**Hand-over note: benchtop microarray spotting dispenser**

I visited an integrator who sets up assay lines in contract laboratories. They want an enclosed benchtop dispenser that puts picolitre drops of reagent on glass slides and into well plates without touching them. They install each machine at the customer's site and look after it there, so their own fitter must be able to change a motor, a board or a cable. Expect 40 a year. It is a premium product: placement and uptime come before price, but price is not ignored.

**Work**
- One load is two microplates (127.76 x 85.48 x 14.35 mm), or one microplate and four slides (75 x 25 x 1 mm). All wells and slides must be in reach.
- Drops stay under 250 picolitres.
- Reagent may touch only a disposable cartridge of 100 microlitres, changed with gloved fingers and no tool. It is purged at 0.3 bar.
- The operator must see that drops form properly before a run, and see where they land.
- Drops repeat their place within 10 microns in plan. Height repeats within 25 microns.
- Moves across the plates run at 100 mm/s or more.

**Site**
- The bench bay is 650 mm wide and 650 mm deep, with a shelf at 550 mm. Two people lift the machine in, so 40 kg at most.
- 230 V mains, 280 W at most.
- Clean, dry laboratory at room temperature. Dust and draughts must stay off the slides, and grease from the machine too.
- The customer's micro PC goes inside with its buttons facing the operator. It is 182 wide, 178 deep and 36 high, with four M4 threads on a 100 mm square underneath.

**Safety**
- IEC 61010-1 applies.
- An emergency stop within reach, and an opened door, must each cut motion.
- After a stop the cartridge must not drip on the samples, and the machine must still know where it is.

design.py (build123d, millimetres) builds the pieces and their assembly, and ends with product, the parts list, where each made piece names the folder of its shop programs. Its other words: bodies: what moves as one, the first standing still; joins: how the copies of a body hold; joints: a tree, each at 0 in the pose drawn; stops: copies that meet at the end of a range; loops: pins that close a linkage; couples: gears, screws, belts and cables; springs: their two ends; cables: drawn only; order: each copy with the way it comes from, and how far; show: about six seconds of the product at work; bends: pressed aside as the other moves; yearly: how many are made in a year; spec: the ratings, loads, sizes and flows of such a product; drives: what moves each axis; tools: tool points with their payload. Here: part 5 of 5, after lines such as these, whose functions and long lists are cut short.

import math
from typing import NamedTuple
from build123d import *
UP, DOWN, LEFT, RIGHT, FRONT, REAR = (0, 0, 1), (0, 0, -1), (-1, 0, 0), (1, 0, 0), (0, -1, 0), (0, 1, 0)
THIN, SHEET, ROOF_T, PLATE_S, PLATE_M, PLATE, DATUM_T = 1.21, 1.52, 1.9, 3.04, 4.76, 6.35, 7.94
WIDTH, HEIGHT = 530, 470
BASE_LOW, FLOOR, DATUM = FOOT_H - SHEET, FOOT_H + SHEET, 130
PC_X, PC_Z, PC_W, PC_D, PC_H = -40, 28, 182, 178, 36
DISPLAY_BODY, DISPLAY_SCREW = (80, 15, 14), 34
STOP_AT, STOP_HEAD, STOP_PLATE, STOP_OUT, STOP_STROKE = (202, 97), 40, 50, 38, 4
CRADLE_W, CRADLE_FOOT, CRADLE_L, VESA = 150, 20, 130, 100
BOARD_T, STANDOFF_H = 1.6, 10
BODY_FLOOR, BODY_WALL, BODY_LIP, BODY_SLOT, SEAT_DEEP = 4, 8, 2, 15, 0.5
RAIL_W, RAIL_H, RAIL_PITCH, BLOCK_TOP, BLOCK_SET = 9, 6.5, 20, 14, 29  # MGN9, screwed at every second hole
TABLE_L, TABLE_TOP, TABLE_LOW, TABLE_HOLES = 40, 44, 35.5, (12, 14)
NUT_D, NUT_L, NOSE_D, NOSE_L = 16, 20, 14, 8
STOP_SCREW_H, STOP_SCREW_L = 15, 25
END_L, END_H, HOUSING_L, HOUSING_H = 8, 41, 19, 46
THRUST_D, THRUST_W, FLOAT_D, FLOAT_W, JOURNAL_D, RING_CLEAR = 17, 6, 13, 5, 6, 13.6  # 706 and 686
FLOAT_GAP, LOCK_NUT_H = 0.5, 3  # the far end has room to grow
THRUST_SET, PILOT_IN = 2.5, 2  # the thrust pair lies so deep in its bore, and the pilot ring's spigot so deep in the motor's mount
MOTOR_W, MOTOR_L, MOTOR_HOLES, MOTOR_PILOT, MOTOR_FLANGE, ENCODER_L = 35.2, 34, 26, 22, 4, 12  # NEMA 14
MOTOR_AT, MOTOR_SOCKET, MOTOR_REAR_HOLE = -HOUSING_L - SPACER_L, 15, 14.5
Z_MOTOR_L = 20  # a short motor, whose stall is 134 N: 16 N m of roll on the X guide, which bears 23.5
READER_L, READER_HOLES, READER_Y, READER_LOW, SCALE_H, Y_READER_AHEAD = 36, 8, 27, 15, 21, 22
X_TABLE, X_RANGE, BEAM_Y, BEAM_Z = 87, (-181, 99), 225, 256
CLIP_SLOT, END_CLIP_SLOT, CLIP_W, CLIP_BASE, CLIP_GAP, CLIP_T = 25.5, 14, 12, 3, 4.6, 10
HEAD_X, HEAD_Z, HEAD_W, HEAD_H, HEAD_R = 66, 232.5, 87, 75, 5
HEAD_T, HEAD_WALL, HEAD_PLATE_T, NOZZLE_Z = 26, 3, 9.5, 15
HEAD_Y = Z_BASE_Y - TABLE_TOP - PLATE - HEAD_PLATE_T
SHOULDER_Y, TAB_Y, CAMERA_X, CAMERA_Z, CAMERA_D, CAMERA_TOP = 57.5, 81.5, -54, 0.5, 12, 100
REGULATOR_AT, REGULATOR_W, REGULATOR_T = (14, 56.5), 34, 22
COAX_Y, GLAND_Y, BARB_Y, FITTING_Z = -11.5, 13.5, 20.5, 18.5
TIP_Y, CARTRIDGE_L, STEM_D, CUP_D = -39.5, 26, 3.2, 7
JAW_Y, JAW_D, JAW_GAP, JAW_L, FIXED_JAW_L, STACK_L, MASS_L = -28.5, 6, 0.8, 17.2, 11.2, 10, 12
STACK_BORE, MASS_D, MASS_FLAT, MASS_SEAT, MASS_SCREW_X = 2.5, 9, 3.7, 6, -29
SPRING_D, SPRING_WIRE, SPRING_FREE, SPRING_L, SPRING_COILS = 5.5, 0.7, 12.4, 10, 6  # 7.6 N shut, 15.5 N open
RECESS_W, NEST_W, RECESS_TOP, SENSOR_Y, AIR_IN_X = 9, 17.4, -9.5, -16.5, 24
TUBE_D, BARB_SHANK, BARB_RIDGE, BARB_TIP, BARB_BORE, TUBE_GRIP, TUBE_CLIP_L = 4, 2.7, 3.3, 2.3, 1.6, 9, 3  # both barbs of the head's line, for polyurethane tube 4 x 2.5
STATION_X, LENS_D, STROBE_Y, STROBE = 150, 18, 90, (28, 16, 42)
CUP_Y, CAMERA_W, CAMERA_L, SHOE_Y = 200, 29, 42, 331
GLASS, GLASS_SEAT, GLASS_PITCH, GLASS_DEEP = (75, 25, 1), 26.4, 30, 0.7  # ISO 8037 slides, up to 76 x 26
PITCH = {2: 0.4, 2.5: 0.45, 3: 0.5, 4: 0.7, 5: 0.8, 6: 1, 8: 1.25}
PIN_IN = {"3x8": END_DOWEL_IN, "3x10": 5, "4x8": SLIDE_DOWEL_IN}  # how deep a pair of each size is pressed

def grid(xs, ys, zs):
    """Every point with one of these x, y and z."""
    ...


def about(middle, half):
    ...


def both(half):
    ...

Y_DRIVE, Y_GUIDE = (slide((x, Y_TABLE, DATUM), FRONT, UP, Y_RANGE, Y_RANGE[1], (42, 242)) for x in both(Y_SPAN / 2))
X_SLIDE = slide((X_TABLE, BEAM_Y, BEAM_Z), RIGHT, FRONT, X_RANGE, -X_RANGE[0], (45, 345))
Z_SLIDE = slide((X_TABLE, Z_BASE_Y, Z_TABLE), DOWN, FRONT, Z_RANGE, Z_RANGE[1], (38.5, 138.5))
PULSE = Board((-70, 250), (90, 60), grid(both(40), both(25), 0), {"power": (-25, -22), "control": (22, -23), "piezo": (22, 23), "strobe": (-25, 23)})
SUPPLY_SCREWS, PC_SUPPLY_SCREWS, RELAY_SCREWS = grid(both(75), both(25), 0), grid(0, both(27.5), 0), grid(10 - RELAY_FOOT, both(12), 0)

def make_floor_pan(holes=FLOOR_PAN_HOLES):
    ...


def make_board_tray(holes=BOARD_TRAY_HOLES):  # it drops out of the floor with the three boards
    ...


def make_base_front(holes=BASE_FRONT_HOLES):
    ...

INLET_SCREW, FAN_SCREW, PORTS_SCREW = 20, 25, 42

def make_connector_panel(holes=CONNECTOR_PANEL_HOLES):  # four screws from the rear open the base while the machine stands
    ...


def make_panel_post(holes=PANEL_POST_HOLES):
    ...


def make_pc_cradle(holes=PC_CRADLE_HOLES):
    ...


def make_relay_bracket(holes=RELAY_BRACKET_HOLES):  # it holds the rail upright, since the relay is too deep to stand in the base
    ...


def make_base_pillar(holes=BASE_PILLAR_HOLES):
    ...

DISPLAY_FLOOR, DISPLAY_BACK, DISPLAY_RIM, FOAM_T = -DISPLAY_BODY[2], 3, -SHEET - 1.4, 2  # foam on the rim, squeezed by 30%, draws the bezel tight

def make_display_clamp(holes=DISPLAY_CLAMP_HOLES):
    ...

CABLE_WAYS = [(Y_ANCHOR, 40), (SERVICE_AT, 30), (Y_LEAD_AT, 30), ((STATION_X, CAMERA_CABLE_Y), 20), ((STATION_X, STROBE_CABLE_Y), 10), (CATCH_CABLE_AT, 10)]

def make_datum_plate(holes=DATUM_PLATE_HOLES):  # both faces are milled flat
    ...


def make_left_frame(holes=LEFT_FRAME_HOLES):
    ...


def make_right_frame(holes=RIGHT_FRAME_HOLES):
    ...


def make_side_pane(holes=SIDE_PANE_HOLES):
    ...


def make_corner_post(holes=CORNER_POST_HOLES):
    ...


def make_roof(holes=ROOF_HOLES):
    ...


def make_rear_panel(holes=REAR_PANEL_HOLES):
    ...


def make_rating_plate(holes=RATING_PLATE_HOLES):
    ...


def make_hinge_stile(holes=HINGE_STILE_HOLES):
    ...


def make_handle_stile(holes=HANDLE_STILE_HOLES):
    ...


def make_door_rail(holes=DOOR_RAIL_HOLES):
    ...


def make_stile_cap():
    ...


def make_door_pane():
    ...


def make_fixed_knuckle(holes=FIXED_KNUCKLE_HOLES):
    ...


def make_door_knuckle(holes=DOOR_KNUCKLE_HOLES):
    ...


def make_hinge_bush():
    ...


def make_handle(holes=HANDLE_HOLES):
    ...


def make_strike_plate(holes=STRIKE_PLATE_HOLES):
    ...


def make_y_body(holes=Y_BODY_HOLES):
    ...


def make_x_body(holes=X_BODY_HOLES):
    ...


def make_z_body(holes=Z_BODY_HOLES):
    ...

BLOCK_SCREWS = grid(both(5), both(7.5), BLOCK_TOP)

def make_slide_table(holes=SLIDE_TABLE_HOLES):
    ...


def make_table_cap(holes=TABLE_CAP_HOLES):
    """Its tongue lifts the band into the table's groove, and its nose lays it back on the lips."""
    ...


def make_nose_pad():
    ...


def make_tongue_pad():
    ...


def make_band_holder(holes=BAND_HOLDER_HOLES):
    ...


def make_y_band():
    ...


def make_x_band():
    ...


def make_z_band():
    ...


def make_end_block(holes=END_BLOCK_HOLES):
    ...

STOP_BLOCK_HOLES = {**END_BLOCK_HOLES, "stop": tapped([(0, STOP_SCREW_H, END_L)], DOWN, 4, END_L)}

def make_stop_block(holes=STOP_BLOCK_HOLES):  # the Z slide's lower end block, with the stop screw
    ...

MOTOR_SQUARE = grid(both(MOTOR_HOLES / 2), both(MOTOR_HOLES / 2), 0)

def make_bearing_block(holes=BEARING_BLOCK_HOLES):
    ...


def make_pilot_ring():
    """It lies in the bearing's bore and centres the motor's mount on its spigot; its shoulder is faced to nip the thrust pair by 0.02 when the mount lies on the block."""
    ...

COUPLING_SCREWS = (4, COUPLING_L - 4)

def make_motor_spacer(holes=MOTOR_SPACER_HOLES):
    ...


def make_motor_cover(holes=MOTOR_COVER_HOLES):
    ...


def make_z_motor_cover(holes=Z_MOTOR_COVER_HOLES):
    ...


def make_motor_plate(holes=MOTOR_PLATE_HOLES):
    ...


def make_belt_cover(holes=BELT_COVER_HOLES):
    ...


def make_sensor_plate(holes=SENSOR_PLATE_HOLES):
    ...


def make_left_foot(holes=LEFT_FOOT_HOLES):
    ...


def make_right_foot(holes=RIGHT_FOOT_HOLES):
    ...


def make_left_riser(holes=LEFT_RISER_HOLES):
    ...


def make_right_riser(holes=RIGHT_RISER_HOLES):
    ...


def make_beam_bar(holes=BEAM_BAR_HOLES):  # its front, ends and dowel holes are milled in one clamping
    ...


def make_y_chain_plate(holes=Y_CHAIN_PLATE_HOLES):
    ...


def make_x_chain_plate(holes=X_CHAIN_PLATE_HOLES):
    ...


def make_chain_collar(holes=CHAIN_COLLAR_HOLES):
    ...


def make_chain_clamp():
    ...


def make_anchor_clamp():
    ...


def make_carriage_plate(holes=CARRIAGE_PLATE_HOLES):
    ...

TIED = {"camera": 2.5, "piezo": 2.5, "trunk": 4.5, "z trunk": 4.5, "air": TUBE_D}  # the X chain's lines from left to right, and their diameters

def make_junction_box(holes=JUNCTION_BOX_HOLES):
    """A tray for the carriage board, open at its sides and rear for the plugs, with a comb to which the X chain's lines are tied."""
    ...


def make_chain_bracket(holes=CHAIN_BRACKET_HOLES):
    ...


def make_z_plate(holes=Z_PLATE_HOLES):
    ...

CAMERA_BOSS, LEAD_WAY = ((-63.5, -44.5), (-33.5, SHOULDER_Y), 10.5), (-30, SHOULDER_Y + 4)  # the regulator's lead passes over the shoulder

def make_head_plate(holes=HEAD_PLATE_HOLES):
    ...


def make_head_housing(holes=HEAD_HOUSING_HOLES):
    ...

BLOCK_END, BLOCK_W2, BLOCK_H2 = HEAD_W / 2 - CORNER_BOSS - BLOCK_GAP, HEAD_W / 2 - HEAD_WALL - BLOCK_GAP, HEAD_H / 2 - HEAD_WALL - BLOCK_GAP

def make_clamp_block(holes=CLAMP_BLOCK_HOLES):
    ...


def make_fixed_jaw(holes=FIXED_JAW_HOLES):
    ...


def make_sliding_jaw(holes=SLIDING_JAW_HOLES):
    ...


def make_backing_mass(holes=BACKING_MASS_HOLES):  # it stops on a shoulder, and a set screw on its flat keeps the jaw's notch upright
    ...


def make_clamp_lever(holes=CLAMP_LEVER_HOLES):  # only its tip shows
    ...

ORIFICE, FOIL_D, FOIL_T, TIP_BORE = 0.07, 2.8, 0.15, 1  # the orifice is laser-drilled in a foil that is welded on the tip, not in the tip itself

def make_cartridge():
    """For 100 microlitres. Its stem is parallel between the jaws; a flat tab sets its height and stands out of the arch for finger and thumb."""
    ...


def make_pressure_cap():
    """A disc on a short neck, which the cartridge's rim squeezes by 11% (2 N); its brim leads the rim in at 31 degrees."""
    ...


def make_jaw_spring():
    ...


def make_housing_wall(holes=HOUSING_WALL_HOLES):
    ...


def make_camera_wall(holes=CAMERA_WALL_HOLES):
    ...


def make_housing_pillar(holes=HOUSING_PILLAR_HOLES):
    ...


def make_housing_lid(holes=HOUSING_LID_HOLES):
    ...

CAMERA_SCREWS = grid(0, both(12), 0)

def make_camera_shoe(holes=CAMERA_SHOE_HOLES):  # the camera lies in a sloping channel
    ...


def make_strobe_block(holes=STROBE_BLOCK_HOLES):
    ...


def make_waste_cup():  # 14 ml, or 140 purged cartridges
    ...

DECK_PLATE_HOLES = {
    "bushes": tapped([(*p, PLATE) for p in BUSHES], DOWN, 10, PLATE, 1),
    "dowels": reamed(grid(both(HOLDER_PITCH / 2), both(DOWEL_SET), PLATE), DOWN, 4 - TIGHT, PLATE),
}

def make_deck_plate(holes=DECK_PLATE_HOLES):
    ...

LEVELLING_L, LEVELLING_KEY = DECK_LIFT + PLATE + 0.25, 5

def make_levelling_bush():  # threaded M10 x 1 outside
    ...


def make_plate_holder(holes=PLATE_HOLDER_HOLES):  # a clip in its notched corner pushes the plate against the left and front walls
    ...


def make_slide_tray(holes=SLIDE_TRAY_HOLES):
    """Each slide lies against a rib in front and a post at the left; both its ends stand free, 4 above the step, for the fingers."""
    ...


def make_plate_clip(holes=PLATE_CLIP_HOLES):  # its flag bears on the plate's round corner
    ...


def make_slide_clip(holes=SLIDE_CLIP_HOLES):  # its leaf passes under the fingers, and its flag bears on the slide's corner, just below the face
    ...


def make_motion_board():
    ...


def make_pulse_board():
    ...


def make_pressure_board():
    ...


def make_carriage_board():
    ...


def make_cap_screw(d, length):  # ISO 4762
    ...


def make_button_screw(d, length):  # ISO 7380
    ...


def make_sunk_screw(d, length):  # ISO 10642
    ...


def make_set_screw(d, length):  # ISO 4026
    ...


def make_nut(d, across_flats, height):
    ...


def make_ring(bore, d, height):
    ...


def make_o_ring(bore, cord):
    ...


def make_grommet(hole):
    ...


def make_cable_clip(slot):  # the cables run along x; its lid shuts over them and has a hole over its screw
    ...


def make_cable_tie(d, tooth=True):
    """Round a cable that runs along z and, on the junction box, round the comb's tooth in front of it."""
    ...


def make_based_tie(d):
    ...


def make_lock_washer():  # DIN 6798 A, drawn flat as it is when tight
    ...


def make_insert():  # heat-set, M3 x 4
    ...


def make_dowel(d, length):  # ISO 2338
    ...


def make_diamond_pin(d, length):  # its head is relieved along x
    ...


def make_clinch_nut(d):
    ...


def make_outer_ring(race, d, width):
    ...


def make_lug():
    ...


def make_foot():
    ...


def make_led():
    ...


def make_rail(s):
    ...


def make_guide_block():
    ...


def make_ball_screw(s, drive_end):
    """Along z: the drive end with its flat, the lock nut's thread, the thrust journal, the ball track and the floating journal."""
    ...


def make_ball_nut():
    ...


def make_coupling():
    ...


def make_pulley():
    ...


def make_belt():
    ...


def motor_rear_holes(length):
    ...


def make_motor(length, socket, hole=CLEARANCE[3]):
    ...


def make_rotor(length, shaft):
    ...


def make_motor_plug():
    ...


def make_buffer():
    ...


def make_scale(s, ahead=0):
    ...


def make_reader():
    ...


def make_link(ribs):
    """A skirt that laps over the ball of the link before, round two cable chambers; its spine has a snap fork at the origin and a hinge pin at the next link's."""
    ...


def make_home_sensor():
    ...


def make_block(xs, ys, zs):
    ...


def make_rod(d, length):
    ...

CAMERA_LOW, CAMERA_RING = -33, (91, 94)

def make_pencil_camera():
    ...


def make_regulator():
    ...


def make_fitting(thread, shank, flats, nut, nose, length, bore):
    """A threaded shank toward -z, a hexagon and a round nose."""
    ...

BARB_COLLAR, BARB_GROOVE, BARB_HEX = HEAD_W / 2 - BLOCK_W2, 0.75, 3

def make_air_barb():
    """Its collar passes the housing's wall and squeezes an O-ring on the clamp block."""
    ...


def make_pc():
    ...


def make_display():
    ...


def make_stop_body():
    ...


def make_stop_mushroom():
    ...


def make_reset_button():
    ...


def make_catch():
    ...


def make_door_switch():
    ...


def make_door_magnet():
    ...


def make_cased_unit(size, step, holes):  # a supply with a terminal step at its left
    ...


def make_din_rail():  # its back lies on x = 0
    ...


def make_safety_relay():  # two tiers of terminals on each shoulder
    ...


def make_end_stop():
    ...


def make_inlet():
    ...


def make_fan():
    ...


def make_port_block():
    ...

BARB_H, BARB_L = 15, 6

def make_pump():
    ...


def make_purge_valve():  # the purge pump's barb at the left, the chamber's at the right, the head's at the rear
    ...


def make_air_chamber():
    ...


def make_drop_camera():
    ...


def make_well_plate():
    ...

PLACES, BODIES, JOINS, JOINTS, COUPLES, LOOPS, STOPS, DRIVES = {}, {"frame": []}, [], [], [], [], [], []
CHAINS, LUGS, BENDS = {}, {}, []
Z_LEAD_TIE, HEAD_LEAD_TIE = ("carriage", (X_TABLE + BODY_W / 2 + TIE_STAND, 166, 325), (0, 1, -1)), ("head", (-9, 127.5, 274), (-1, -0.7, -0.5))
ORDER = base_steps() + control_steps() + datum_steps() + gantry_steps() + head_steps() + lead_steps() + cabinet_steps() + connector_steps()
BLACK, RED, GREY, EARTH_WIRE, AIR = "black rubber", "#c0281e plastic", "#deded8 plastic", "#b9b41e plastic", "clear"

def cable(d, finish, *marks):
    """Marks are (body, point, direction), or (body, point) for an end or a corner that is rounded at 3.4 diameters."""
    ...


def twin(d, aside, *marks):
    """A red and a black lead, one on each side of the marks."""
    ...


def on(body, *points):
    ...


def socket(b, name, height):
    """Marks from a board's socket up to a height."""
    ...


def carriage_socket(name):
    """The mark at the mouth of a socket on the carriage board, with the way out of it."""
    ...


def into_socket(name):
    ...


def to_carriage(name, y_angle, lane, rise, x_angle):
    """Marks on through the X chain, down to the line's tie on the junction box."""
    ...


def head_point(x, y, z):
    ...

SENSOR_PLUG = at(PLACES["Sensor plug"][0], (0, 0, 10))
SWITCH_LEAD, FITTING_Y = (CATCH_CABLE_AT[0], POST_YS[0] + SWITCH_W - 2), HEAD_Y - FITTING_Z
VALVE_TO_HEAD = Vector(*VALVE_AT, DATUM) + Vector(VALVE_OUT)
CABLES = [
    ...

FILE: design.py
    cable(2.5, BLACK, *socket(PULSE, "piezo", 96), *to_carriage("piezo", 120, -6.5, 7, 120), ("carriage", (68, 220, 301), LEFT), ("carriage", (43, 200, 302), FRONT), ("carriage", (43, 177, 285), DOWN),
          ("head", (30, 160, 250), (-0.6, -0.8, 0)), ("head", (0, 133, 277), (-1, -0.5, -0.1)), HEAD_LEAD_TIE, ("head", (-29, 106, 241), (0, -0.3, -1)), ("head", (-6, FITTING_Y, HEAD_Z + COAX_Y), RIGHT),
          ("head", head_point(-HEAD_W / 2 - 9, COAX_Y, FITTING_Z), RIGHT)),
    *twin(0.8, (0.5, 0, -0.5), *on("head", head_point(6 - BLOCK_W2, COAX_Y, FITTING_Z), head_point(-26, COAX_Y, FITTING_Z), head_point(-19, -20, 20), head_point(-19, JAW_Y + 2, NOZZLE_Z + 2.2))),
    cable(TUBE_D, AIR, *on("frame", VALVE_TO_HEAD, VALVE_TO_HEAD + Vector(0, 22, 0), (-120, 415, DATUM + BARB_H), (-120, 415, 100), (-88, 304, 100), (-53.5, 304, 110)),
          *to_carriage("air", 150, -11.5, 3.3, 330), ("carriage", (114, 221, 301), RIGHT), ("carriage", (126, 196, 298), FRONT), ("carriage", (123, 174, 280), DOWN),
          ("head", (122, 154, 232), FRONT), ("head", (138, 116, 252), (0.1, -1, 0.2)),
          *[("head", head_point(HEAD_W / 2 + BARB_HEX + out, BARB_Y, NOZZLE_Z), LEFT) for out in (TUBE_GRIP, 0)]),
    cable(2.5, BLACK, ("carriage", (X_TABLE - READER_L / 2, 205, BEAM_Z + READER_Y), LEFT), ("carriage", (56, 217, 291), (0, 3, 2)), into_socket("x scale")),
    cable(3, "#5d9a6c plastic", *on("carriage", SENSOR_PLUG, (SENSOR_PLUG.X, SENSOR_PLUG.Y, 286)), ("carriage", (58, 178, 297), (0, 1, 0.25)), into_socket("home")),
    cable(2, BLACK, carriage_socket("cartridge"), ("carriage", (48, 194, 298), FRONT), ("carriage", (48, 177, 284), DOWN), ("head", (33, 156, 246), (-0.7, -0.7, 0)), ("head", (1, 131, 273), (-1, -0.6, -0.1)),
          ("head", (-11, 110, 258), (0, -0.8, -0.6)), ("head", (6, FITTING_Y, HEAD_Z + GLAND_Y), RIGHT),
          *on("head", head_point(-18, GLAND_Y, FITTING_Z), head_point(-18, SENSOR_Y + 2, NOZZLE_Z))),
    cable(2, BLACK, carriage_socket("regulator"), ("carriage", (53, 189, 298), FRONT), ("carriage", (53, 176, 285), DOWN), ("head", (44, 163, 244), (-0.6, -0.8, 0)), ("head", (36, 149, 268), UP),
          ("head", head_point(*LEAD_WAY, -22), FRONT),
          *on("head", head_point(*LEAD_WAY, 12), head_point(REGULATOR_AT[0] - REGULATOR_W / 2, LEAD_WAY[1], 12))),
]


def copies(piece, shape):
    return [place * shape for place in PLACES[piece]]


if __name__ == "__main__":
    assembly = Compound(children=[
        *copies("Floor pan", make_floor_pan()),  # Floor pan
        *copies("Base pillar", make_base_pillar()),  # Base pillar
        *copies("PC cradle", make_pc_cradle()),  # PC cradle
        *copies("Relay bracket", make_relay_bracket()),  # Relay bracket
        *copies("Base front", make_base_front()),  # Base front
        *copies("Display clamp", make_display_clamp()),  # Display clamp
        *copies("Connector panel", make_connector_panel()),  # Connector panel
        *copies("Panel post", make_panel_post()),  # Panel post
        *copies("Housing pillar", make_housing_pillar()),  # Housing pillar
        *copies("Housing wall", make_housing_wall()),  # Housing wall
        *copies("Camera wall", make_camera_wall()),  # Camera wall
        *copies("Datum plate", make_datum_plate()),  # Datum plate
        *copies("Camera shoe", make_camera_shoe()),  # Camera shoe
        *copies("Strobe block", make_strobe_block()),  # Strobe block
        *copies("Waste cup", make_waste_cup()),  # Waste cup
        *copies("Deck plate", make_deck_plate()),  # Deck plate
        *copies("Levelling bush", make_levelling_bush()),  # Levelling bush
        *copies("Plate holder", make_plate_holder()),  # Plate holder
        *copies("Slide tray", make_slide_tray()),  # Slide tray
        *copies("Plate clip", make_plate_clip()),  # Plate clip
        *copies("Slide clip", make_slide_clip()),  # Slide clip
        *copies("Beam bar", make_beam_bar()),  # Beam bar
        *copies("Slide table", make_slide_table()),  # Slide table
        *copies("Table cap", make_table_cap()),  # Table cap
        *copies("Y body", make_y_body()),  # Y body
        *copies("Band holder", make_band_holder()),  # Band holder
        *copies("Y band", make_y_band()),  # Y band
        *copies("Bearing block", make_bearing_block()),  # Bearing block
        *copies("Pilot ring", make_pilot_ring()),  # Pilot ring
        *copies("End block", make_end_block()),  # End block
        *copies("Stop block", make_stop_block()),  # Stop block
        *copies("Motor spacer", make_motor_spacer()),  # Motor spacer
        *copies("Motor cover", make_motor_cover()),  # Motor cover
        *copies("Left riser", make_left_riser()),  # Left riser
        *copies("Left foot", make_left_foot()),  # Left foot
        *copies("Right riser", make_right_riser()),  # Right riser
        *copies("Right foot", make_right_foot()),  # Right foot
        *copies("Chain clamp", make_chain_clamp()),  # Chain clamp
        *copies("Anchor clamp", make_anchor_clamp()),  # Anchor clamp
        *copies("Y chain plate", make_y_chain_plate()),  # Y chain plate
        *copies("X chain plate", make_x_chain_plate()),  # X chain plate
        *copies("Chain collar", make_chain_collar()),  # Chain collar
        *copies("Housing lid", make_housing_lid()),  # Housing lid
        *copies("X body", make_x_body()),  # X body
        *copies("X band", make_x_band()),  # X band
        *copies("Carriage plate", make_carriage_plate()),  # Carriage plate
        *copies("Chain bracket", make_chain_bracket()),  # Chain bracket
        *copies("Junction box", make_junction_box()),  # Junction box
        *copies("Sensor plate", make_sensor_plate()),  # Sensor plate
        *copies("Z body", make_z_body()),  # Z body
        *copies("Z band", make_z_band()),  # Z band
        *copies("Motor plate", make_motor_plate()),  # Motor plate
        *copies("Belt cover", make_belt_cover()),  # Belt cover
        *copies("Z motor cover", make_z_motor_cover()),  # Z motor cover
        *copies("Clamp block", make_clamp_block()),  # Clamp block
        *copies("Backing mass", make_backing_mass()),  # Backing mass
        *copies("Fixed jaw", make_fixed_jaw()),  # Fixed jaw
        *copies("Sliding jaw", make_sliding_jaw()),  # Sliding jaw
        *copies("Clamp lever", make_clamp_lever()),  # Clamp lever
        *copies("Cartridge", make_cartridge()),  # Cartridge
        *copies("Head housing", make_head_housing()),  # Head housing
        *copies("Pressure cap", make_pressure_cap()),  # Pressure cap
        *copies("Jaw spring", make_jaw_spring()),  # Jaw spring
        *copies("Z plate", make_z_plate()),  # Z plate
        *copies("Head plate", make_head_plate()),  # Head plate
        *copies("Roof", make_roof()),  # Roof
        *copies("Corner post", make_corner_post()),  # Corner post
        *copies("Left frame", make_left_frame()),  # Left frame
        *copies("Side pane", make_side_pane()),  # Side pane
        *copies("Right frame", make_right_frame()),  # Right frame
        *copies("Rear panel", make_rear_panel()),  # Rear panel
        *copies("Rating plate", make_rating_plate()),  # Rating plate
        *copies("Door rail", make_door_rail()),  # Door rail
        *copies("Hinge stile", make_hinge_stile()),  # Hinge stile
        *copies("Handle stile", make_handle_stile()),  # Handle stile
        *copies("Door pane", make_door_pane()),  # Door pane
        *copies("Stile cap", make_stile_cap()),  # Stile cap
        *copies("Strike plate", make_strike_plate()),  # Strike plate
        *copies("Door knuckle", make_door_knuckle()),  # Door knuckle
        *copies("Handle", make_handle()),  # Handle
        *copies("Fixed knuckle", make_fixed_knuckle()),  # Fixed knuckle
        *copies("Hinge bush", make_hinge_bush()),  # Hinge bush
        *copies("Board tray", make_board_tray()),  # Board tray
        *copies("Motion board", make_motion_board()),  # Motion board
        *copies("Pulse board", make_pulse_board()),  # Pulse board
        *copies("Pressure board", make_pressure_board()),  # Pressure board
        *copies("Carriage board", make_carriage_board()),  # Carriage board
        *copies("Earth stud", make_rod(4, 12)),  # Earth stud
        *copies("Earth lug", make_lug()),  # Earth lug
        *copies("Lock washer", make_lock_washer()),  # Lock washer
        *copies("Foot", make_foot()),  # Foot
        *copies("Power supply", make_cased_unit((215, 115, 30), 15, SUPPLY_SCREWS)),  # Power supply
        *copies("PC supply", make_cased_unit((82, 99, 30), 14, PC_SUPPLY_SCREWS)),  # PC supply
        *copies("Safety relay", make_safety_relay()),  # Safety relay
        *copies("DIN rail", make_din_rail()),  # DIN rail
        *copies("End stop", make_end_stop()),  # End stop
        *copies("Display", make_display()),  # Display
        *copies("Stop button", make_stop_body()),  # Stop button
        *copies("Stop mushroom", make_stop_mushroom()),  # Stop mushroom
        *copies("Display glass", make_block(both(39.5), both(5.5), (0.3, 1.1))),  # Display glass
        *copies("Foam strip", make_block(both(DISPLAY_BODY[0] / 2), both(1.5), (0, FOAM_T))),  # Foam strip
        *copies("Stop plate", make_ring(22.3, STOP_PLATE, 1)),  # Stop plate
        *copies("Stop nut", make_nut(22, 27, 5)),  # Stop nut
        *copies("Mains inlet", make_inlet()),  # Mains inlet
        *copies("Reset button", make_reset_button()),  # Reset button
        *copies("Fan", make_fan()),  # Fan
        *copies("Port block", make_port_block()),  # Port block
        *copies("Reset nut", make_nut(12, 14, 2)),  # Reset nut
        *copies("Grommet 40", make_grommet(40)),  # Grommet 40
        *copies("Grommet 30", make_grommet(30)),  # Grommet 30
        *copies("Grommet 20", make_grommet(20)),  # Grommet 20
        *copies("Grommet 10", make_grommet(10)),  # Grommet 10
        *copies("Pump", make_pump()),  # Pump
        *copies("Air chamber", make_air_chamber()),  # Air chamber
        *copies("Purge valve", make_purge_valve()),  # Purge valve
        *copies("Drop camera", make_drop_camera()),  # Drop camera
        *copies("Strobe lamp", make_led()),  # Strobe lamp
        *copies("Well plate", make_well_plate()),  # Well plate
        *copies("Glass slide", make_block(both(GLASS[0] / 2), both(GLASS[1] / 2), (0, GLASS[2]))),  # Glass slide
        *copies("Y ball screw", make_ball_screw(Y_DRIVE, -34)),  # Y ball screw
        *copies("Y ball nut", make_ball_nut()),  # Y ball nut
        *copies("Y rail", make_rail(Y_DRIVE)),  # Y rail
        *copies("Y guide block", make_guide_block()),  # Y guide block
        *copies("Buffer", make_buffer()),  # Buffer
        *copies("Nose pad", make_nose_pad()),  # Nose pad
        *copies("Tongue pad", make_tongue_pad()),  # Tongue pad
        *copies("Floating outer ring", make_outer_ring(8.2, FLOAT_D, FLOAT_W)),  # Floating outer ring
        *copies("Floating inner ring", make_ring(JOURNAL_D, 8.2, FLOAT_W)),  # Floating inner ring
        *copies("Thrust outer ring", make_outer_ring(9.4, THRUST_D, THRUST_W)),  # Thrust outer ring
        *copies("Thrust inner ring", make_ring(JOURNAL_D, 9.4, THRUST_W)),  # Thrust inner ring
        *copies("Bearing collar", make_ring(JOURNAL_D, 9, THRUST_SET)),  # Bearing collar
        *copies("Lock nut", make_nut(6, 10, LOCK_NUT_H)),  # Lock nut
        *copies("Motor", make_motor(MOTOR_L, socket=True)),  # Motor
        *copies("Rotor", make_rotor(MOTOR_L, 12)),  # Rotor
        *copies("Y motor", make_motor(MOTOR_L, socket=False)),  # Y motor
        *copies("Y rotor", make_rotor(MOTOR_L, 12)),  # Y rotor
        *copies("Coupling", make_coupling()),  # Coupling
        *copies("Motor plug", make_motor_plug()),  # Motor plug
        *copies("Y scale", make_scale(Y_DRIVE, Y_READER_AHEAD)),  # Y scale
        *copies("Scale reader", make_reader()),  # Scale reader
        *copies("Chain end", make_link(ribs=2)),  # Chain end
        *copies("Chain link", make_link(ribs=1)),  # Chain link
        *copies("Cable clip", make_cable_clip(CLIP_SLOT)),  # Cable clip
        *copies("End clip", make_cable_clip(END_CLIP_SLOT)),  # End clip
        *copies("Cable tie 2.5", make_cable_tie(2.5)),  # Cable tie 2.5
        *copies("Cable tie 4", make_cable_tie(4)),  # Cable tie 4
        *copies("Cable tie 4.5", make_cable_tie(4.5)),  # Cable tie 4.5
        *copies("Motor lead tie", make_based_tie(4)),  # Motor lead tie
        *copies("Head lead tie", make_cable_tie(2.5, tooth=False)),  # Head lead tie
        *copies("Insert M3", make_insert()),  # Insert M3
        *copies("X ball screw", make_ball_screw(X_SLIDE, -34)),  # X ball screw
        *copies("X ball nut", make_ball_nut()),  # X ball nut
        *copies("X rail", make_rail(X_SLIDE)),  # X rail
        *copies("X guide block", make_guide_block()),  # X guide block
        *copies("X scale", make_scale(X_SLIDE)),  # X scale
        *copies("Home sensor", make_home_sensor()),  # Home sensor
        *copies("Sensor lens", make_block(both(4), (-7, 12), (13, 14))),  # Sensor lens
        *copies("Sensor plug", make_rod(9, 10)),  # Sensor plug
        *copies("Z ball screw", make_ball_screw(Z_SLIDE, -40)),  # Z ball screw
        *copies("Z ball nut", make_ball_nut()),  # Z ball nut
        *copies("Z rail", make_rail(Z_SLIDE)),  # Z rail
        *copies("Z guide block", make_guide_block()),  # Z guide block
        *copies("Z motor", make_motor(Z_MOTOR_L, socket=False, hole=3)),  # Z motor
        *copies("Z rotor", make_rotor(Z_MOTOR_L, 21)),  # Z rotor
        *copies("Pulley", make_pulley()),  # Pulley
        *copies("Belt", make_belt()),  # Belt
        *copies("Piezo stack", make_ring(STACK_BORE, JAW_D, STACK_L)),  # Piezo stack
        *copies("Orifice foil", make_ring(ORIFICE, FOIL_D, FOIL_T)),  # Orifice foil
        *copies("Cartridge sensor", make_rod(4, 12)),  # Cartridge sensor
        *copies("Coax jack", make_fitting(6, 6, 7, 9.2, 5, 12.2, 1.3)),  # Coax jack
        *copies("Cable gland", make_fitting(6, 4, 7, 4.7, 4, 7.2, 2.2)),  # Cable gland
        *copies("Barb seal", make_o_ring(5, 1)),  # Barb seal
        *copies("Air barb", make_air_barb()),  # Air barb
        *copies("Tube clip", make_ring(TUBE_D, TUBE_D + 1, TUBE_CLIP_L)),  # Tube clip
        *copies("Regulator", make_regulator()),  # Regulator
        *copies("Nipple seal", make_o_ring(2.4, 1)),  # Nipple seal
        *copies("Pencil camera", make_pencil_camera()),  # Pencil camera
        *copies("Focus ring", make_ring(10, CAMERA_D + 0.6, CAMERA_RING[1] - CAMERA_RING[0])),  # Focus ring
        *copies("Door catch", make_catch()),  # Door catch
        *copies("Door switch", make_door_switch()),  # Door switch
        *copies("Door magnet", make_door_magnet()),  # Door magnet
        *copies("Standoff", make_ring(3, 4.2, STANDOFF_H)),  # Standoff
        *copies("PC", make_pc()),  # PC
        *copies("Button screw M3x5", make_button_screw(3, 5)),  # Button screw M3x5
        *copies("Button screw M3x6", make_button_screw(3, 6)),  # Button screw M3x6
        *copies("Button screw M3x8", make_button_screw(3, 8)),  # Button screw M3x8
        *copies("Button screw M3x10", make_button_screw(3, 10)),  # Button screw M3x10
        *copies("Button screw M3x12", make_button_screw(3, 12)),  # Button screw M3x12
        *copies("Button screw M3x20", make_button_screw(3, 20)),  # Button screw M3x20
        *copies("Button screw M4x6", make_button_screw(4, 6)),  # Button screw M4x6
        *copies("Button screw M4x8", make_button_screw(4, 8)),  # Button screw M4x8
        *copies("Button screw M4x10", make_button_screw(4, 10)),  # Button screw M4x10
        *copies("Button screw M4x12", make_button_screw(4, 12)),  # Button screw M4x12
        *copies("Button screw M4x14", make_button_screw(4, 14)),  # Button screw M4x14
        *copies("Button screw M4x16", make_button_screw(4, 16)),  # Button screw M4x16
        *copies("Button screw M4x20", make_button_screw(4, 20)),  # Button screw M4x20
        *copies("Cap screw M2x20", make_cap_screw(2, 20)),  # Cap screw M2x20
        *copies("Cap screw M2.5x16", make_cap_screw(2.5, 16)),  # Cap screw M2.5x16
        *copies("Cap screw M2.5x25", make_cap_screw(2.5, 25)),  # Cap screw M2.5x25
        *copies("Cap screw M2.5x30", make_cap_screw(2.5, 30)),  # Cap screw M2.5x30
        *copies("Cap screw M3x6", make_cap_screw(3, 6)),  # Cap screw M3x6
        *copies("Cap screw M3x8", make_cap_screw(3, 8)),  # Cap screw M3x8
        *copies("Cap screw M3x10", make_cap_screw(3, 10)),  # Cap screw M3x10
        *copies("Cap screw M3x12", make_cap_screw(3, 12)),  # Cap screw M3x12
        *copies("Cap screw M3x20", make_cap_screw(3, 20)),  # Cap screw M3x20
        *copies("Cap screw M3x25", make_cap_screw(3, 25)),  # Cap screw M3x25
        *copies("Cap screw M3x30", make_cap_screw(3, 30)),  # Cap screw M3x30
        *copies("Cap screw M3x35", make_cap_screw(3, 35)),  # Cap screw M3x35
        *copies("Cap screw M3x40", make_cap_screw(3, 40)),  # Cap screw M3x40
        *copies("Cap screw M3x50", make_cap_screw(3, 50)),  # Cap screw M3x50
        *copies("Cap screw M4x16", make_cap_screw(4, 16)),  # Cap screw M4x16
        *copies("Cap screw M4x30", make_cap_screw(4, 30)),  # Cap screw M4x30
        *copies("Cap screw M4x60", make_cap_screw(4, 60)),  # Cap screw M4x60
        *copies("Cap screw M4x95", make_cap_screw(4, 95)),  # Cap screw M4x95
        *copies("Cap screw M5x12", make_cap_screw(5, 12)),  # Cap screw M5x12
        *copies("Clinch nut M3", make_clinch_nut(3)),  # Clinch nut M3
        *copies("Clinch nut M4", make_clinch_nut(4)),  # Clinch nut M4
        *copies("Diamond pin 3x8", make_diamond_pin(3, 8)),  # Diamond pin 3x8
        *copies("Diamond pin 3x10", make_diamond_pin(3, 10)),  # Diamond pin 3x10
        *copies("Diamond pin 4x8", make_diamond_pin(4, 8)),  # Diamond pin 4x8
        *copies("Dowel 2x10", make_dowel(2, 10)),  # Dowel 2x10
        *copies("Dowel 3x8", make_dowel(3, 8)),  # Dowel 3x8
        *copies("Dowel 3x10", make_dowel(3, 10)),  # Dowel 3x10
        *copies("Dowel 4x8", make_dowel(4, 8)),  # Dowel 4x8
        *copies("Dowel 6x30", make_dowel(6, 30)),  # Dowel 6x30
        *copies("Nut M4", make_nut(4, 7, 3.2)),  # Nut M4
        *copies("Set screw M3x4", make_set_screw(3, 4)),  # Set screw M3x4
        *copies("Set screw M3x5", make_set_screw(3, 5)),  # Set screw M3x5
        *copies("Set screw M4x4", make_set_screw(4, 4)),  # Set screw M4x4
        *copies("Set screw M4x25", make_set_screw(4, STOP_SCREW_L)),  # Set screw M4x25
        *copies("Set screw M8x6", make_set_screw(8, 6)),  # Set screw M8x6
        *copies("Sunk screw M3x8", make_sunk_screw(3, 8)),  # Sunk screw M3x8
        *copies("Sunk screw M3x10", make_sunk_screw(3, 10)),  # Sunk screw M3x10
        *copies("Sunk screw M3x12", make_sunk_screw(3, 12)),  # Sunk screw M3x12
        *copies("Sunk screw M4x12", make_sunk_screw(4, 12)),  # Sunk screw M4x12
        *copies("Sunk screw M4x16", make_sunk_screw(4, 16)),  # Sunk screw M4x16
        *copies("Sunk screw M5x25", make_sunk_screw(5, 25)),  # Sunk screw M5x25
        *copies("Sunk screw M5x55", make_sunk_screw(5, 55)),  # Sunk screw M5x55
        *copies("Sunk screw M6x16", make_sunk_screw(6, 16)),  # Sunk screw M6x16
    ])


def made(name, material, finish, **more):
    return {name: {"folder": name.lower().replace(" ", "_"), "material": material, "finish": finish, **more}}


def bought(name, sold_as, material, finish, grams, *threads, **more):
    return {name: {"bought": sold_as, "material": material, "finish": finish, "grams": grams, **({"threads": sum(threads, [])} if threads else {}), **more}}


def thread(spots, along, d, length, male=False, pitch=None):
    return [{"male": male, "d": d, "pitch": pitch or PITCH[d], "from": list(p), "to": list(Vector(p) + Vector(along) * length)} for p in spots]


def slide_units(size, s, lead):
    guide, screw_set = f"linear guide MGN9 x {s.length - 4:g}, tapped from below, with two preloaded blocks", f"ball screw 8 x {lead} C5, {s.length:g} long, with preloaded nut"
    return {
        **made(f"{size} body", "aluminium 6063-T6", SILVER), **made(f"{size} band", SPRING_STRIP, "#85898c stainless steel", flexible=True),
        **bought(f"{size} rail", guide, BEARING_STEEL, "steel", round(0.38 * s.length), thread(grid(s.rail_holes, 0, BODY_FLOOR), UP, 3, RAIL_H)),
        **bought(f"{size} guide block", guide, BEARING_STEEL, "steel", 16, thread(BLOCK_SCREWS, DOWN, 3, 4)),
        **bought(f"{size} ball screw", screw_set, BEARING_STEEL, "steel", round(0.36 * s.length), thread([(0, 0, -25)], UP, 6, 7, True, 0.75)),
        **bought(f"{size} ball nut", screw_set, BEARING_STEEL, "steel", 26, thread([(0, 0, NUT_L)], UP, NOSE_D, NOSE_L, True, 1)),
    }


AL, AL_SHEET, AL_PROFILE, STEEL, STAINLESS, BEARING_STEEL = "aluminium 6061-T6", "aluminium 5052-H32", "aluminium 6063-T6", "steel DC01", "stainless steel 303", "bearing steel 100Cr6"
SPRING_STRIP, MILD_STEEL = "stainless spring steel 301", "mild steel S235"
BLUE, WHITE, SILVER, BLACK_PLASTIC = "#1268b8 paint", "white paint", "aluminium", "black plastic"
STANDARDS = {"Cap screw": "ISO4762", "Button screw": "ISO7380", "Sunk screw": "ISO10642", "Set screw": "ISO4026", "Dowel": "ISO2338", "Nut": "ISO4032", "Clinch nut": "CLINCH"}
MOTOR_NAME = "closed-loop stepper motor NEMA 14, flanged, 24 V 1 A 0.18 N m, with 5000-count open-collector encoder"
Y_MOTOR_NAME = MOTOR_NAME + " and a lead of 1 m with a keyed plug"
Z_MOTOR_NAME = "closed-loop stepper motor NEMA 14, short, flange tapped M3, 24 V 0.4 A 0.05 N m, with 5000-count open-collector encoder, long shaft and a lead with a keyed plug"
SWITCH_NAME = "coded magnetic safety switch, two contacts, 24 V"
STOP_NAME = "emergency stop button 22 mm, 2 NC 24 V 3 A, twist release"
MOTOR_THREADS, Z_MOTOR_THREADS = (thread(motor_rear_holes(length), UP, 3, 6) for length in (MOTOR_L, Z_MOTOR_L))

product = {
    "name": "Benchtop microarray spotting dispenser",
    "yearly": 40,
    "pieces": {
        **made("Floor pan", STEEL, BLUE), **made("Base front", STEEL, BLUE), **made("Connector panel", AL_SHEET, BLUE), **made("PC cradle", AL_SHEET, SILVER),
        **made("Board tray", AL_SHEET, SILVER), **made("Base pillar", AL, SILVER), **made("Display clamp", "PA12", BLACK_PLASTIC), **made("Datum plate", AL, SILVER),
        **made("Left frame", AL, BLUE), **made("Right frame", AL, BLUE), **made("Side pane", "acrylic", "clear"), **made("Corner post", AL, WHITE),

        **made("Roof", AL_SHEET, WHITE), **made("Rear panel", AL_SHEET, WHITE), **made("Rating plate", AL_SHEET, SILVER),
        **made("Hinge stile", AL_PROFILE, SILVER), **made("Handle stile", AL_PROFILE, SILVER), **made("Door rail", AL_PROFILE, SILVER),
        **made("Stile cap", "PA12", BLACK_PLASTIC), **made("Door pane", "PC", "clear"), **made("Fixed knuckle", AL_PROFILE, SILVER), **made("Door knuckle", AL_PROFILE, SILVER),
        **made("Hinge bush", "brass C360", "brass"), **made("Handle", AL, SILVER), **made("Strike plate", STEEL, "zinc steel"),
        **slide_units("Y", Y_DRIVE, 5), **slide_units("X", X_SLIDE, 5), **slide_units("Z", Z_SLIDE, 2),
        **made("Slide table", AL, SILVER), **made("Table cap", "PA12", "white plastic"), **made("Band holder", AL, SILVER), **made("End block", AL, SILVER),
        **made("Bearing block", AL, SILVER), **made("Motor spacer", AL, SILVER), **made("Motor cover", "PA12", "#d3d6d9 plastic"), **made("Z motor cover", "PA12", "white plastic"),
        **made("Motor plate", AL, SILVER), **made("Belt cover", "PA12", "white plastic"), **made("Sensor plate", AL, SILVER),
        **made("Left foot", AL, SILVER), **made("Right foot", AL, SILVER), **made("Left riser", MILD_STEEL, "zinc steel"), **made("Right riser", MILD_STEEL, "zinc steel"), **made("Beam bar", AL_PROFILE, SILVER),
        **made("Y chain plate", AL, SILVER), **made("X chain plate", AL, SILVER), **made("Chain collar", "acetal (POM)", BLACK_PLASTIC), **made("Chain clamp", "PA12", BLACK_PLASTIC),
        **made("Carriage plate", AL, SILVER), **made("Chain bracket", AL_SHEET, SILVER), **made("Z plate", AL, SILVER),
        **made("Head plate", AL, "#15489a anodised aluminium"), **made("Head housing", AL, "#14549a anodised aluminium"), **made("Clamp block", AL, "black anodised aluminium"),
        **made("Fixed jaw", STAINLESS, "stainless steel"), **made("Sliding jaw", STAINLESS, "stainless steel"),
        **made("Backing mass", STAINLESS, "stainless steel"),
        **made("Clamp lever", "stainless steel 304", "stainless steel"), **made("Cartridge", "PP", "clear"), **made("Pressure cap", "silicone", "black rubber"),
        **made("Jaw spring", "stainless steel 304", "stainless steel"),
        **made("Housing wall", AL_SHEET, "#17467c paint"), **made("Camera wall", AL_SHEET, "#b5b8b0 paint"), **made("Housing pillar", AL, SILVER), **made("Housing lid", AL_SHEET, WHITE),
        **made("Camera shoe", AL, SILVER), **made("Strobe block", "ABS", "white plastic"), **made("Waste cup", "acetal (POM)", "white plastic"),
        **made("Deck plate", AL, "#14508f anodised aluminium", threads=thread(DECK_PLATE_HOLES["bushes"].spots, DOWN, 10, PLATE, pitch=1)),
        **made("Levelling bush", "brass C360", "brass", threads=thread([(0, 0, 0)], UP, 10, LEVELLING_L, True, 1)),
        **made("Plate holder", AL, SILVER), **made("Slide tray", AL, SILVER),
        **made("Plate clip", SPRING_STRIP, "stainless steel", flexible=True), **made("Slide clip", SPRING_STRIP, "stainless steel", flexible=True),
        **made("Stop block", AL, SILVER, threads=thread(STOP_BLOCK_HOLES["stop"].spots, DOWN, 4, END_L)),
        **made("Anchor clamp", "PA12", BLACK_PLASTIC), **made("Panel post", AL, SILVER),
        **made("Motion board", "FR4", "green plastic"), **made("Pulse board", "FR4", "green plastic"), **made("Pressure board", "FR4", "green plastic"),
        **made("Carriage board", "FR4", "green plastic"), **made("Junction box", "PA12", BLACK_PLASTIC), **made("Pilot ring", AL, SILVER), **made("Relay bracket", AL_SHEET, SILVER),
        **{name: {"bought": f"{STANDARDS[kind]} {size}"} for name in PLACES for kind, _, size in [name.rpartition(" ")] if kind in STANDARDS},
        **{f"Diamond pin {size}": {"bought": f"diamond locating pin {size}, hardened and ground, with a press-fit shank p6, {deep:g} long", "material": BEARING_STEEL, "finish": "steel"}
           for size, deep in PIN_IN.items()},
        "Standoff": {"bought": f"STANDOFF M3x{STANDOFF_H}"}, "Earth stud": {"bought": "STUD M4x12"},
        "Insert M3": {"bought": "INSERT M3x4"}, "Lock nut": {"bought": "ISO4035 M6x0.75"}, "Strobe lamp": {"bought": "LED 5"},
        "Floating outer ring": {"bought": "BEARING 686"}, "Floating inner ring": {"bought": "BEARING 686"},
        **bought("Thrust outer ring", "angular contact ball bearing 706A, 6 x 17 x 6, one of a matched pair", BEARING_STEEL, "steel", 4),
        **bought("Thrust inner ring", "angular contact ball bearing 706A, 6 x 17 x 6, one of a matched pair", BEARING_STEEL, "steel", 2),
        **bought("Motor", MOTOR_NAME + " and M12 socket", "steel", "black paint", 170, MOTOR_THREADS, thread([(0, -MOTOR_W / 2, -MOTOR_SOCKET)], REAR, 12, 6, pitch=1)),
        **bought("Rotor", MOTOR_NAME + " and M12 socket", "steel", "steel", 40),
        **bought("Y motor", Y_MOTOR_NAME, "steel", "black paint", 185, MOTOR_THREADS), **bought("Y rotor", Y_MOTOR_NAME, "steel", "steel", 40),
        **bought("Z motor", Z_MOTOR_NAME, "steel", "black paint", 100, Z_MOTOR_THREADS, thread(MOTOR_SQUARE, DOWN, 3, MOTOR_FLANGE)), **bought("Z rotor", Z_MOTOR_NAME, "steel", "steel", 22),
        **bought("Motor plug", "M12 plug, 8 poles, keyed, 2 A", "PA6", "#77716a plastic", 14, thread([(0, 0, 0)], DOWN, 12, 4.5, True, 1)),
        **bought("Coupling", "bellows coupling 16 x 18, bores 5", AL, SILVER, 8, thread(grid(0, 8, COUPLING_SCREWS), FRONT, 3, 5.5)),
        **bought("Pulley", "timing pulley GT2, 20 teeth, bore 5", AL, SILVER, 5, thread([(0, 8, 3.25)], FRONT, 3, 5.5)),
        **bought("Belt", "timing belt GT2, 126 x 6", "rubber CR", "black rubber", 1), **bought("Buffer", "self-adhesive buffer 7 x 8", "rubber NBR", "black rubber", 0.4),
        **bought("Y scale", "self-adhesive tape scale, 204 long, with limit marks", "stainless steel 304", "brass", 4),
        **bought("X scale", "self-adhesive tape scale, 304 long, with limit marks", "stainless steel 304", "brass", 6),
        **bought("Scale reader", "linear encoder read head, 1 micron, 5 V, with two limit outputs", AL, SILVER, 25, thread(grid(both(READER_HOLES), 0, TABLE_TOP), DOWN, 3, 8)),
        **bought("Chain link", "round cable chain 42, snap-together links with back-bend stops", "PA6-GF30", "#1c1c1e plastic", 5),
        **bought("Chain end", "mounting link for round cable chain 42", "PA6-GF30", "#1c1c1e plastic", 9),
        **bought("Home sensor", "photoelectric sensor 24 V NPN with M8 plug", "ABS", "#3f95c8 plastic", 12),
        **bought("Sensor lens", "photoelectric sensor 24 V NPN with M8 plug", "acrylic", "#3a1218 plastic", 0.2), **bought("Sensor plug", "photoelectric sensor 24 V NPN with M8 plug", "brass C360", "chrome", 4),
        **bought("Bearing collar", "precision spacer ring 6 x 9 x 2.5, ground", BEARING_STEEL, "steel", 0.7),
        **bought("Nose pad", "self-adhesive wear tape of MoS2-filled nylon 0.25, 19 x 8", "PA6", "#55585c plastic", 0.03),
        **bought("Tongue pad", "self-adhesive wear tape of MoS2-filled nylon 0.25, 19 x 3", "PA6", "#55585c plastic", 0.01),
        **bought("Pencil camera", "USB pencil camera 12 mm, 5 V", AL, SILVER, 35), **bought("Focus ring", "USB pencil camera 12 mm, 5 V", "ABS", BLACK_PLASTIC, 0.2),
        **bought("Regulator", "back-pressure regulator, 24 V 1 W, -50 to 300 mbar, I2C, shut without power, with pressure sensor", AL, "#1b1b1b paint", 55),
        **bought("Piezo stack", "piezo ring stack actuator 6 x 2.5 x 10, 60 V, 25 nF, 0.7 micron", "ceramic", "#3c6b4a plastic", 1.8),
        **bought("Orifice foil", "pinhole disc 2.8 x 0.15, laser-drilled 70 micron", "PP", "white plastic", 0.001),
        **bought("Cartridge sensor", "photoelectric sensor 4 mm, 24 V NPN", "stainless steel 304", "stainless steel", 1),
        **bought("Coax jack", "coaxial bulkhead jack and plug, M6", "brass C360", "brass", 3, thread([(0, 0, 0)], DOWN, 6, 6, True, 0.75)),
        **bought("Cable gland", "cable gland M6", "PA6", BLACK_PLASTIC, 0.4, thread([(0, 0, 0)], DOWN, 6, 4, True, 0.75)),
        **bought("Air barb", "hose barb M5 with O-ring groove, for tube 4 x 2.5", "PA6", "white plastic", 0.6, thread([(0, 0, 0)], DOWN, 5, 5, True)),
        "Barb seal": {"bought": "ORING 5x1"}, "Nipple seal": {"bought": "ORING 2.4x1"},
        **{f"Grommet {d}": {"bought": f"grommet for a hole of {d} in plate of 8", "material": "rubber EPDM", "finish": "black rubber", "grams": d / 8} for _, d in CABLE_WAYS},
        **bought("Foam strip", "self-adhesive foam tape 3 x 2, 80 long", "foam", "black rubber", 0.1),
        **bought("Cable clip", "flat cable clamp 25, hinged, with foam pad", "PA6", BLACK_PLASTIC, 3), **bought("End clip", "flat cable clamp 14, hinged, with foam pad", "PA6", BLACK_PLASTIC, 2),
        **{k: v for name in ("Head lead tie", *[f"Cable tie {d:g}" for d in TIED.values()]) for k, v in bought(name, "cable tie 2.5 x 100", "PA6", BLACK_PLASTIC, 0.1).items()},
        **bought("Motor lead tie", "cable tie 2.5 x 100 with self-adhesive base 10 x 10", "PA6", BLACK_PLASTIC, 0.3),
        **bought("Tube clip", "crimp sleeve for tube of 4", "stainless steel 304", "stainless steel", 0.2),
        **bought("Purge valve", "3/2 solenoid valve, 24 V 1 W, with two barbs for tube 5 x 3 and one for tube 4 x 2.5", "PA6", BLACK_PLASTIC, 25),
        **bought("PC", "micro PC, 19 V 65 W", STEEL, "#222224 plastic", 1180, thread(grid(both(VESA / 2), about(PC_D / 2, VESA / 2), 0), UP, 4, 8)),
        **bought("Display", "panel display 80 x 11, 5 V, I2C", "ABS", "#1a1c2c plastic", 22, thread(grid(both(DISPLAY_SCREW), 0, -DISPLAY_BODY[2]), UP, 3, 8)),
        **bought("Display glass", "panel display 80 x 11, 5 V, I2C", "glass", "#5a6db5 plastic", 2),
        **bought("Stop button", STOP_NAME, "PA6", "#f2c21b plastic", 35, thread([(0, 0, 0)], DOWN, 22, 14, True, 1.5)), **bought("Stop mushroom", STOP_NAME, "PA6", "#f2552c plastic", 12),
        **bought("Stop plate", "legend plate 50, yellow", "ABS", "#f7c81e plastic", 2), **bought("Stop nut", "ring nut M22 x 1.5", "PA6", BLACK_PLASTIC, 2, thread([(0, 0, 0)], UP, 22, 5, pitch=1.5)),
        **bought("Reset button", "push button 12 mm, 24 V 2 A", "stainless steel 304", "stainless steel", 9, thread([(0, 0, 0)], DOWN, 12, 12, True, 1)),
        **bought("Reset nut", "panel nut M12 x 1", "brass C360", "chrome", 1, thread([(0, 0, 0)], UP, 12, 2, pitch=1)),
        **bought("Door catch", "magnetic catch 30 N", "PA6", "white plastic", 20),
        **bought("Door switch", SWITCH_NAME, "PA6", BLACK_PLASTIC, 15), **bought("Door magnet", "coded actuator for a magnetic safety switch", "PA6", BLACK_PLASTIC, 8),
        **bought("Power supply", "enclosed power supply 100-240 V to 24 V 8.8 A, with terminal cover", AL_SHEET, SILVER, 660, thread(SUPPLY_SCREWS, UP, 4, 6)),
        **bought("PC supply", "enclosed power supply 100-240 V to 19 V 3.4 A, with terminal cover", AL_SHEET, SILVER, 250, thread(PC_SUPPLY_SCREWS, UP, 4, 6)),
        **bought("Safety relay", "safety relay 24 V 6 A for DIN rail, 22.5 wide, with two-channel inputs for a stop button (manual reset) and a guard (automatic), and a signal contact", "PA6 V0", "#f2c21b plastic", 190),
        **bought("DIN rail", "top-hat rail EN 60715 TH 35-7.5, 50 long", STEEL, "zinc steel", 17), **bought("End stop", "screw end clamp for TH 35 rail", "PA6 V0", "#8c9094 plastic", 7),
        **bought("Mains inlet", "mains inlet IEC C14, 250 V, with two-pole switch and fuse T4A", "PA6-GF30 V0", BLACK_PLASTIC, 45),
        **bought("Fan", "fan 60 x 15, 24 V 2 W", "PBT-GF30", BLACK_PLASTIC, 40),
        **bought("Port block", "panel coupler for DisplayPort, two USB and Ethernet", "ABS", BLACK_PLASTIC, 45, thread(grid(both(PORTS_SCREW), 0, 0), DOWN, 3, 8)),
        **bought("Pump", "diaphragm micro pump, 24 V 3 W, with check valves", "PA6", BLACK_PLASTIC, 40), **bought("Air chamber", "air reservoir 50 ml with two barbs", "PP", "white plastic", 30),
        **bought("Drop camera", "USB camera 29 x 29, 5 V, with macro lens", AL, "black paint", 110, thread(CAMERA_SCREWS, UP, 3, 7)),
        **bought("Earth lug", "crimp ring terminal M4", "copper", "zinc steel", 0.8), **bought("Lock washer", "serrated lock washer DIN 6798 A 4.3", "spring steel", "zinc steel", 0.15),
        **bought("Foot", "rubber foot 20 x 13.5 with M6 stud", "rubber NR", "black rubber", 9, thread([(0, 0, 0)], UP, 6, 10, True)),
        **bought("Well plate", "96-well microplate", "PS", "white plastic", 50, prop=True), **bought("Glass slide", "microscope slide 75 x 25", "glass", "clear", 4.6, prop=True),
    },
    "bodies": BODIES,
    "joins": JOINS,
    "joints": JOINTS,
    "stops": STOPS,
    "loops": LOOPS,
    "couples": COUPLES,
    "bends": BENDS,
    "springs": [{"copy": "Jaw spring-1", "from": ["jaw", head_point(JAW_GAP + JAW_L, JAW_Y, NOZZLE_Z)], "to": ["head", head_point(JAW_GAP + JAW_L + SPRING_L, JAW_Y, NOZZLE_Z)]}],
    "drives": DRIVES,
    "tools": [{"on": "Cartridge-1", "at": head_point(0, TIP_Y, NOZZLE_Z), "payload_kg": 0.1}],  # the filled cartridge, with room for an accessory
    "cables": CABLES,
    "order": ORDER,
    "show": [
        {"move": {"x": STATION_X - HEAD_X, "y": CUP_Y - HEAD_Y + NOZZLE_Z, "z": -20}, "seconds": 1}, {"move": {"z": -35}, "seconds": 0.4},
        {"move": {"x": -3, "y": 75, "z": -30}, "seconds": 0.9}, {"move": {"z": -35}, "seconds": 0.3}, {"move": {"x": -74}, "seconds": 0.7, "steady": True},
        {"move": {"y": 45}, "seconds": 0.3}, {"move": {"x": -3}, "seconds": 0.7, "steady": True},
        {"move": {"x": -158, "y": -10, "z": -25}, "seconds": 1.4}, {"move": {"z": -35}, "seconds": 0.3}, {"move": {"x": 0, "y": 0, "z": 0}, "seconds": 1.4},
    ],
    "spec": {"size": [WIDTH, 510, HEIGHT], "grams": 30370, "volts": 230, "watts": 280,
             "flows": [{"of": "air", "bar": 0.3, "in": head_point(HEAD_W / 2 + 6, BARB_Y, NOZZLE_Z), "out": head_point(0, TIP_Y + 2, NOZZLE_Z), "bore": ORIFICE}]},
}
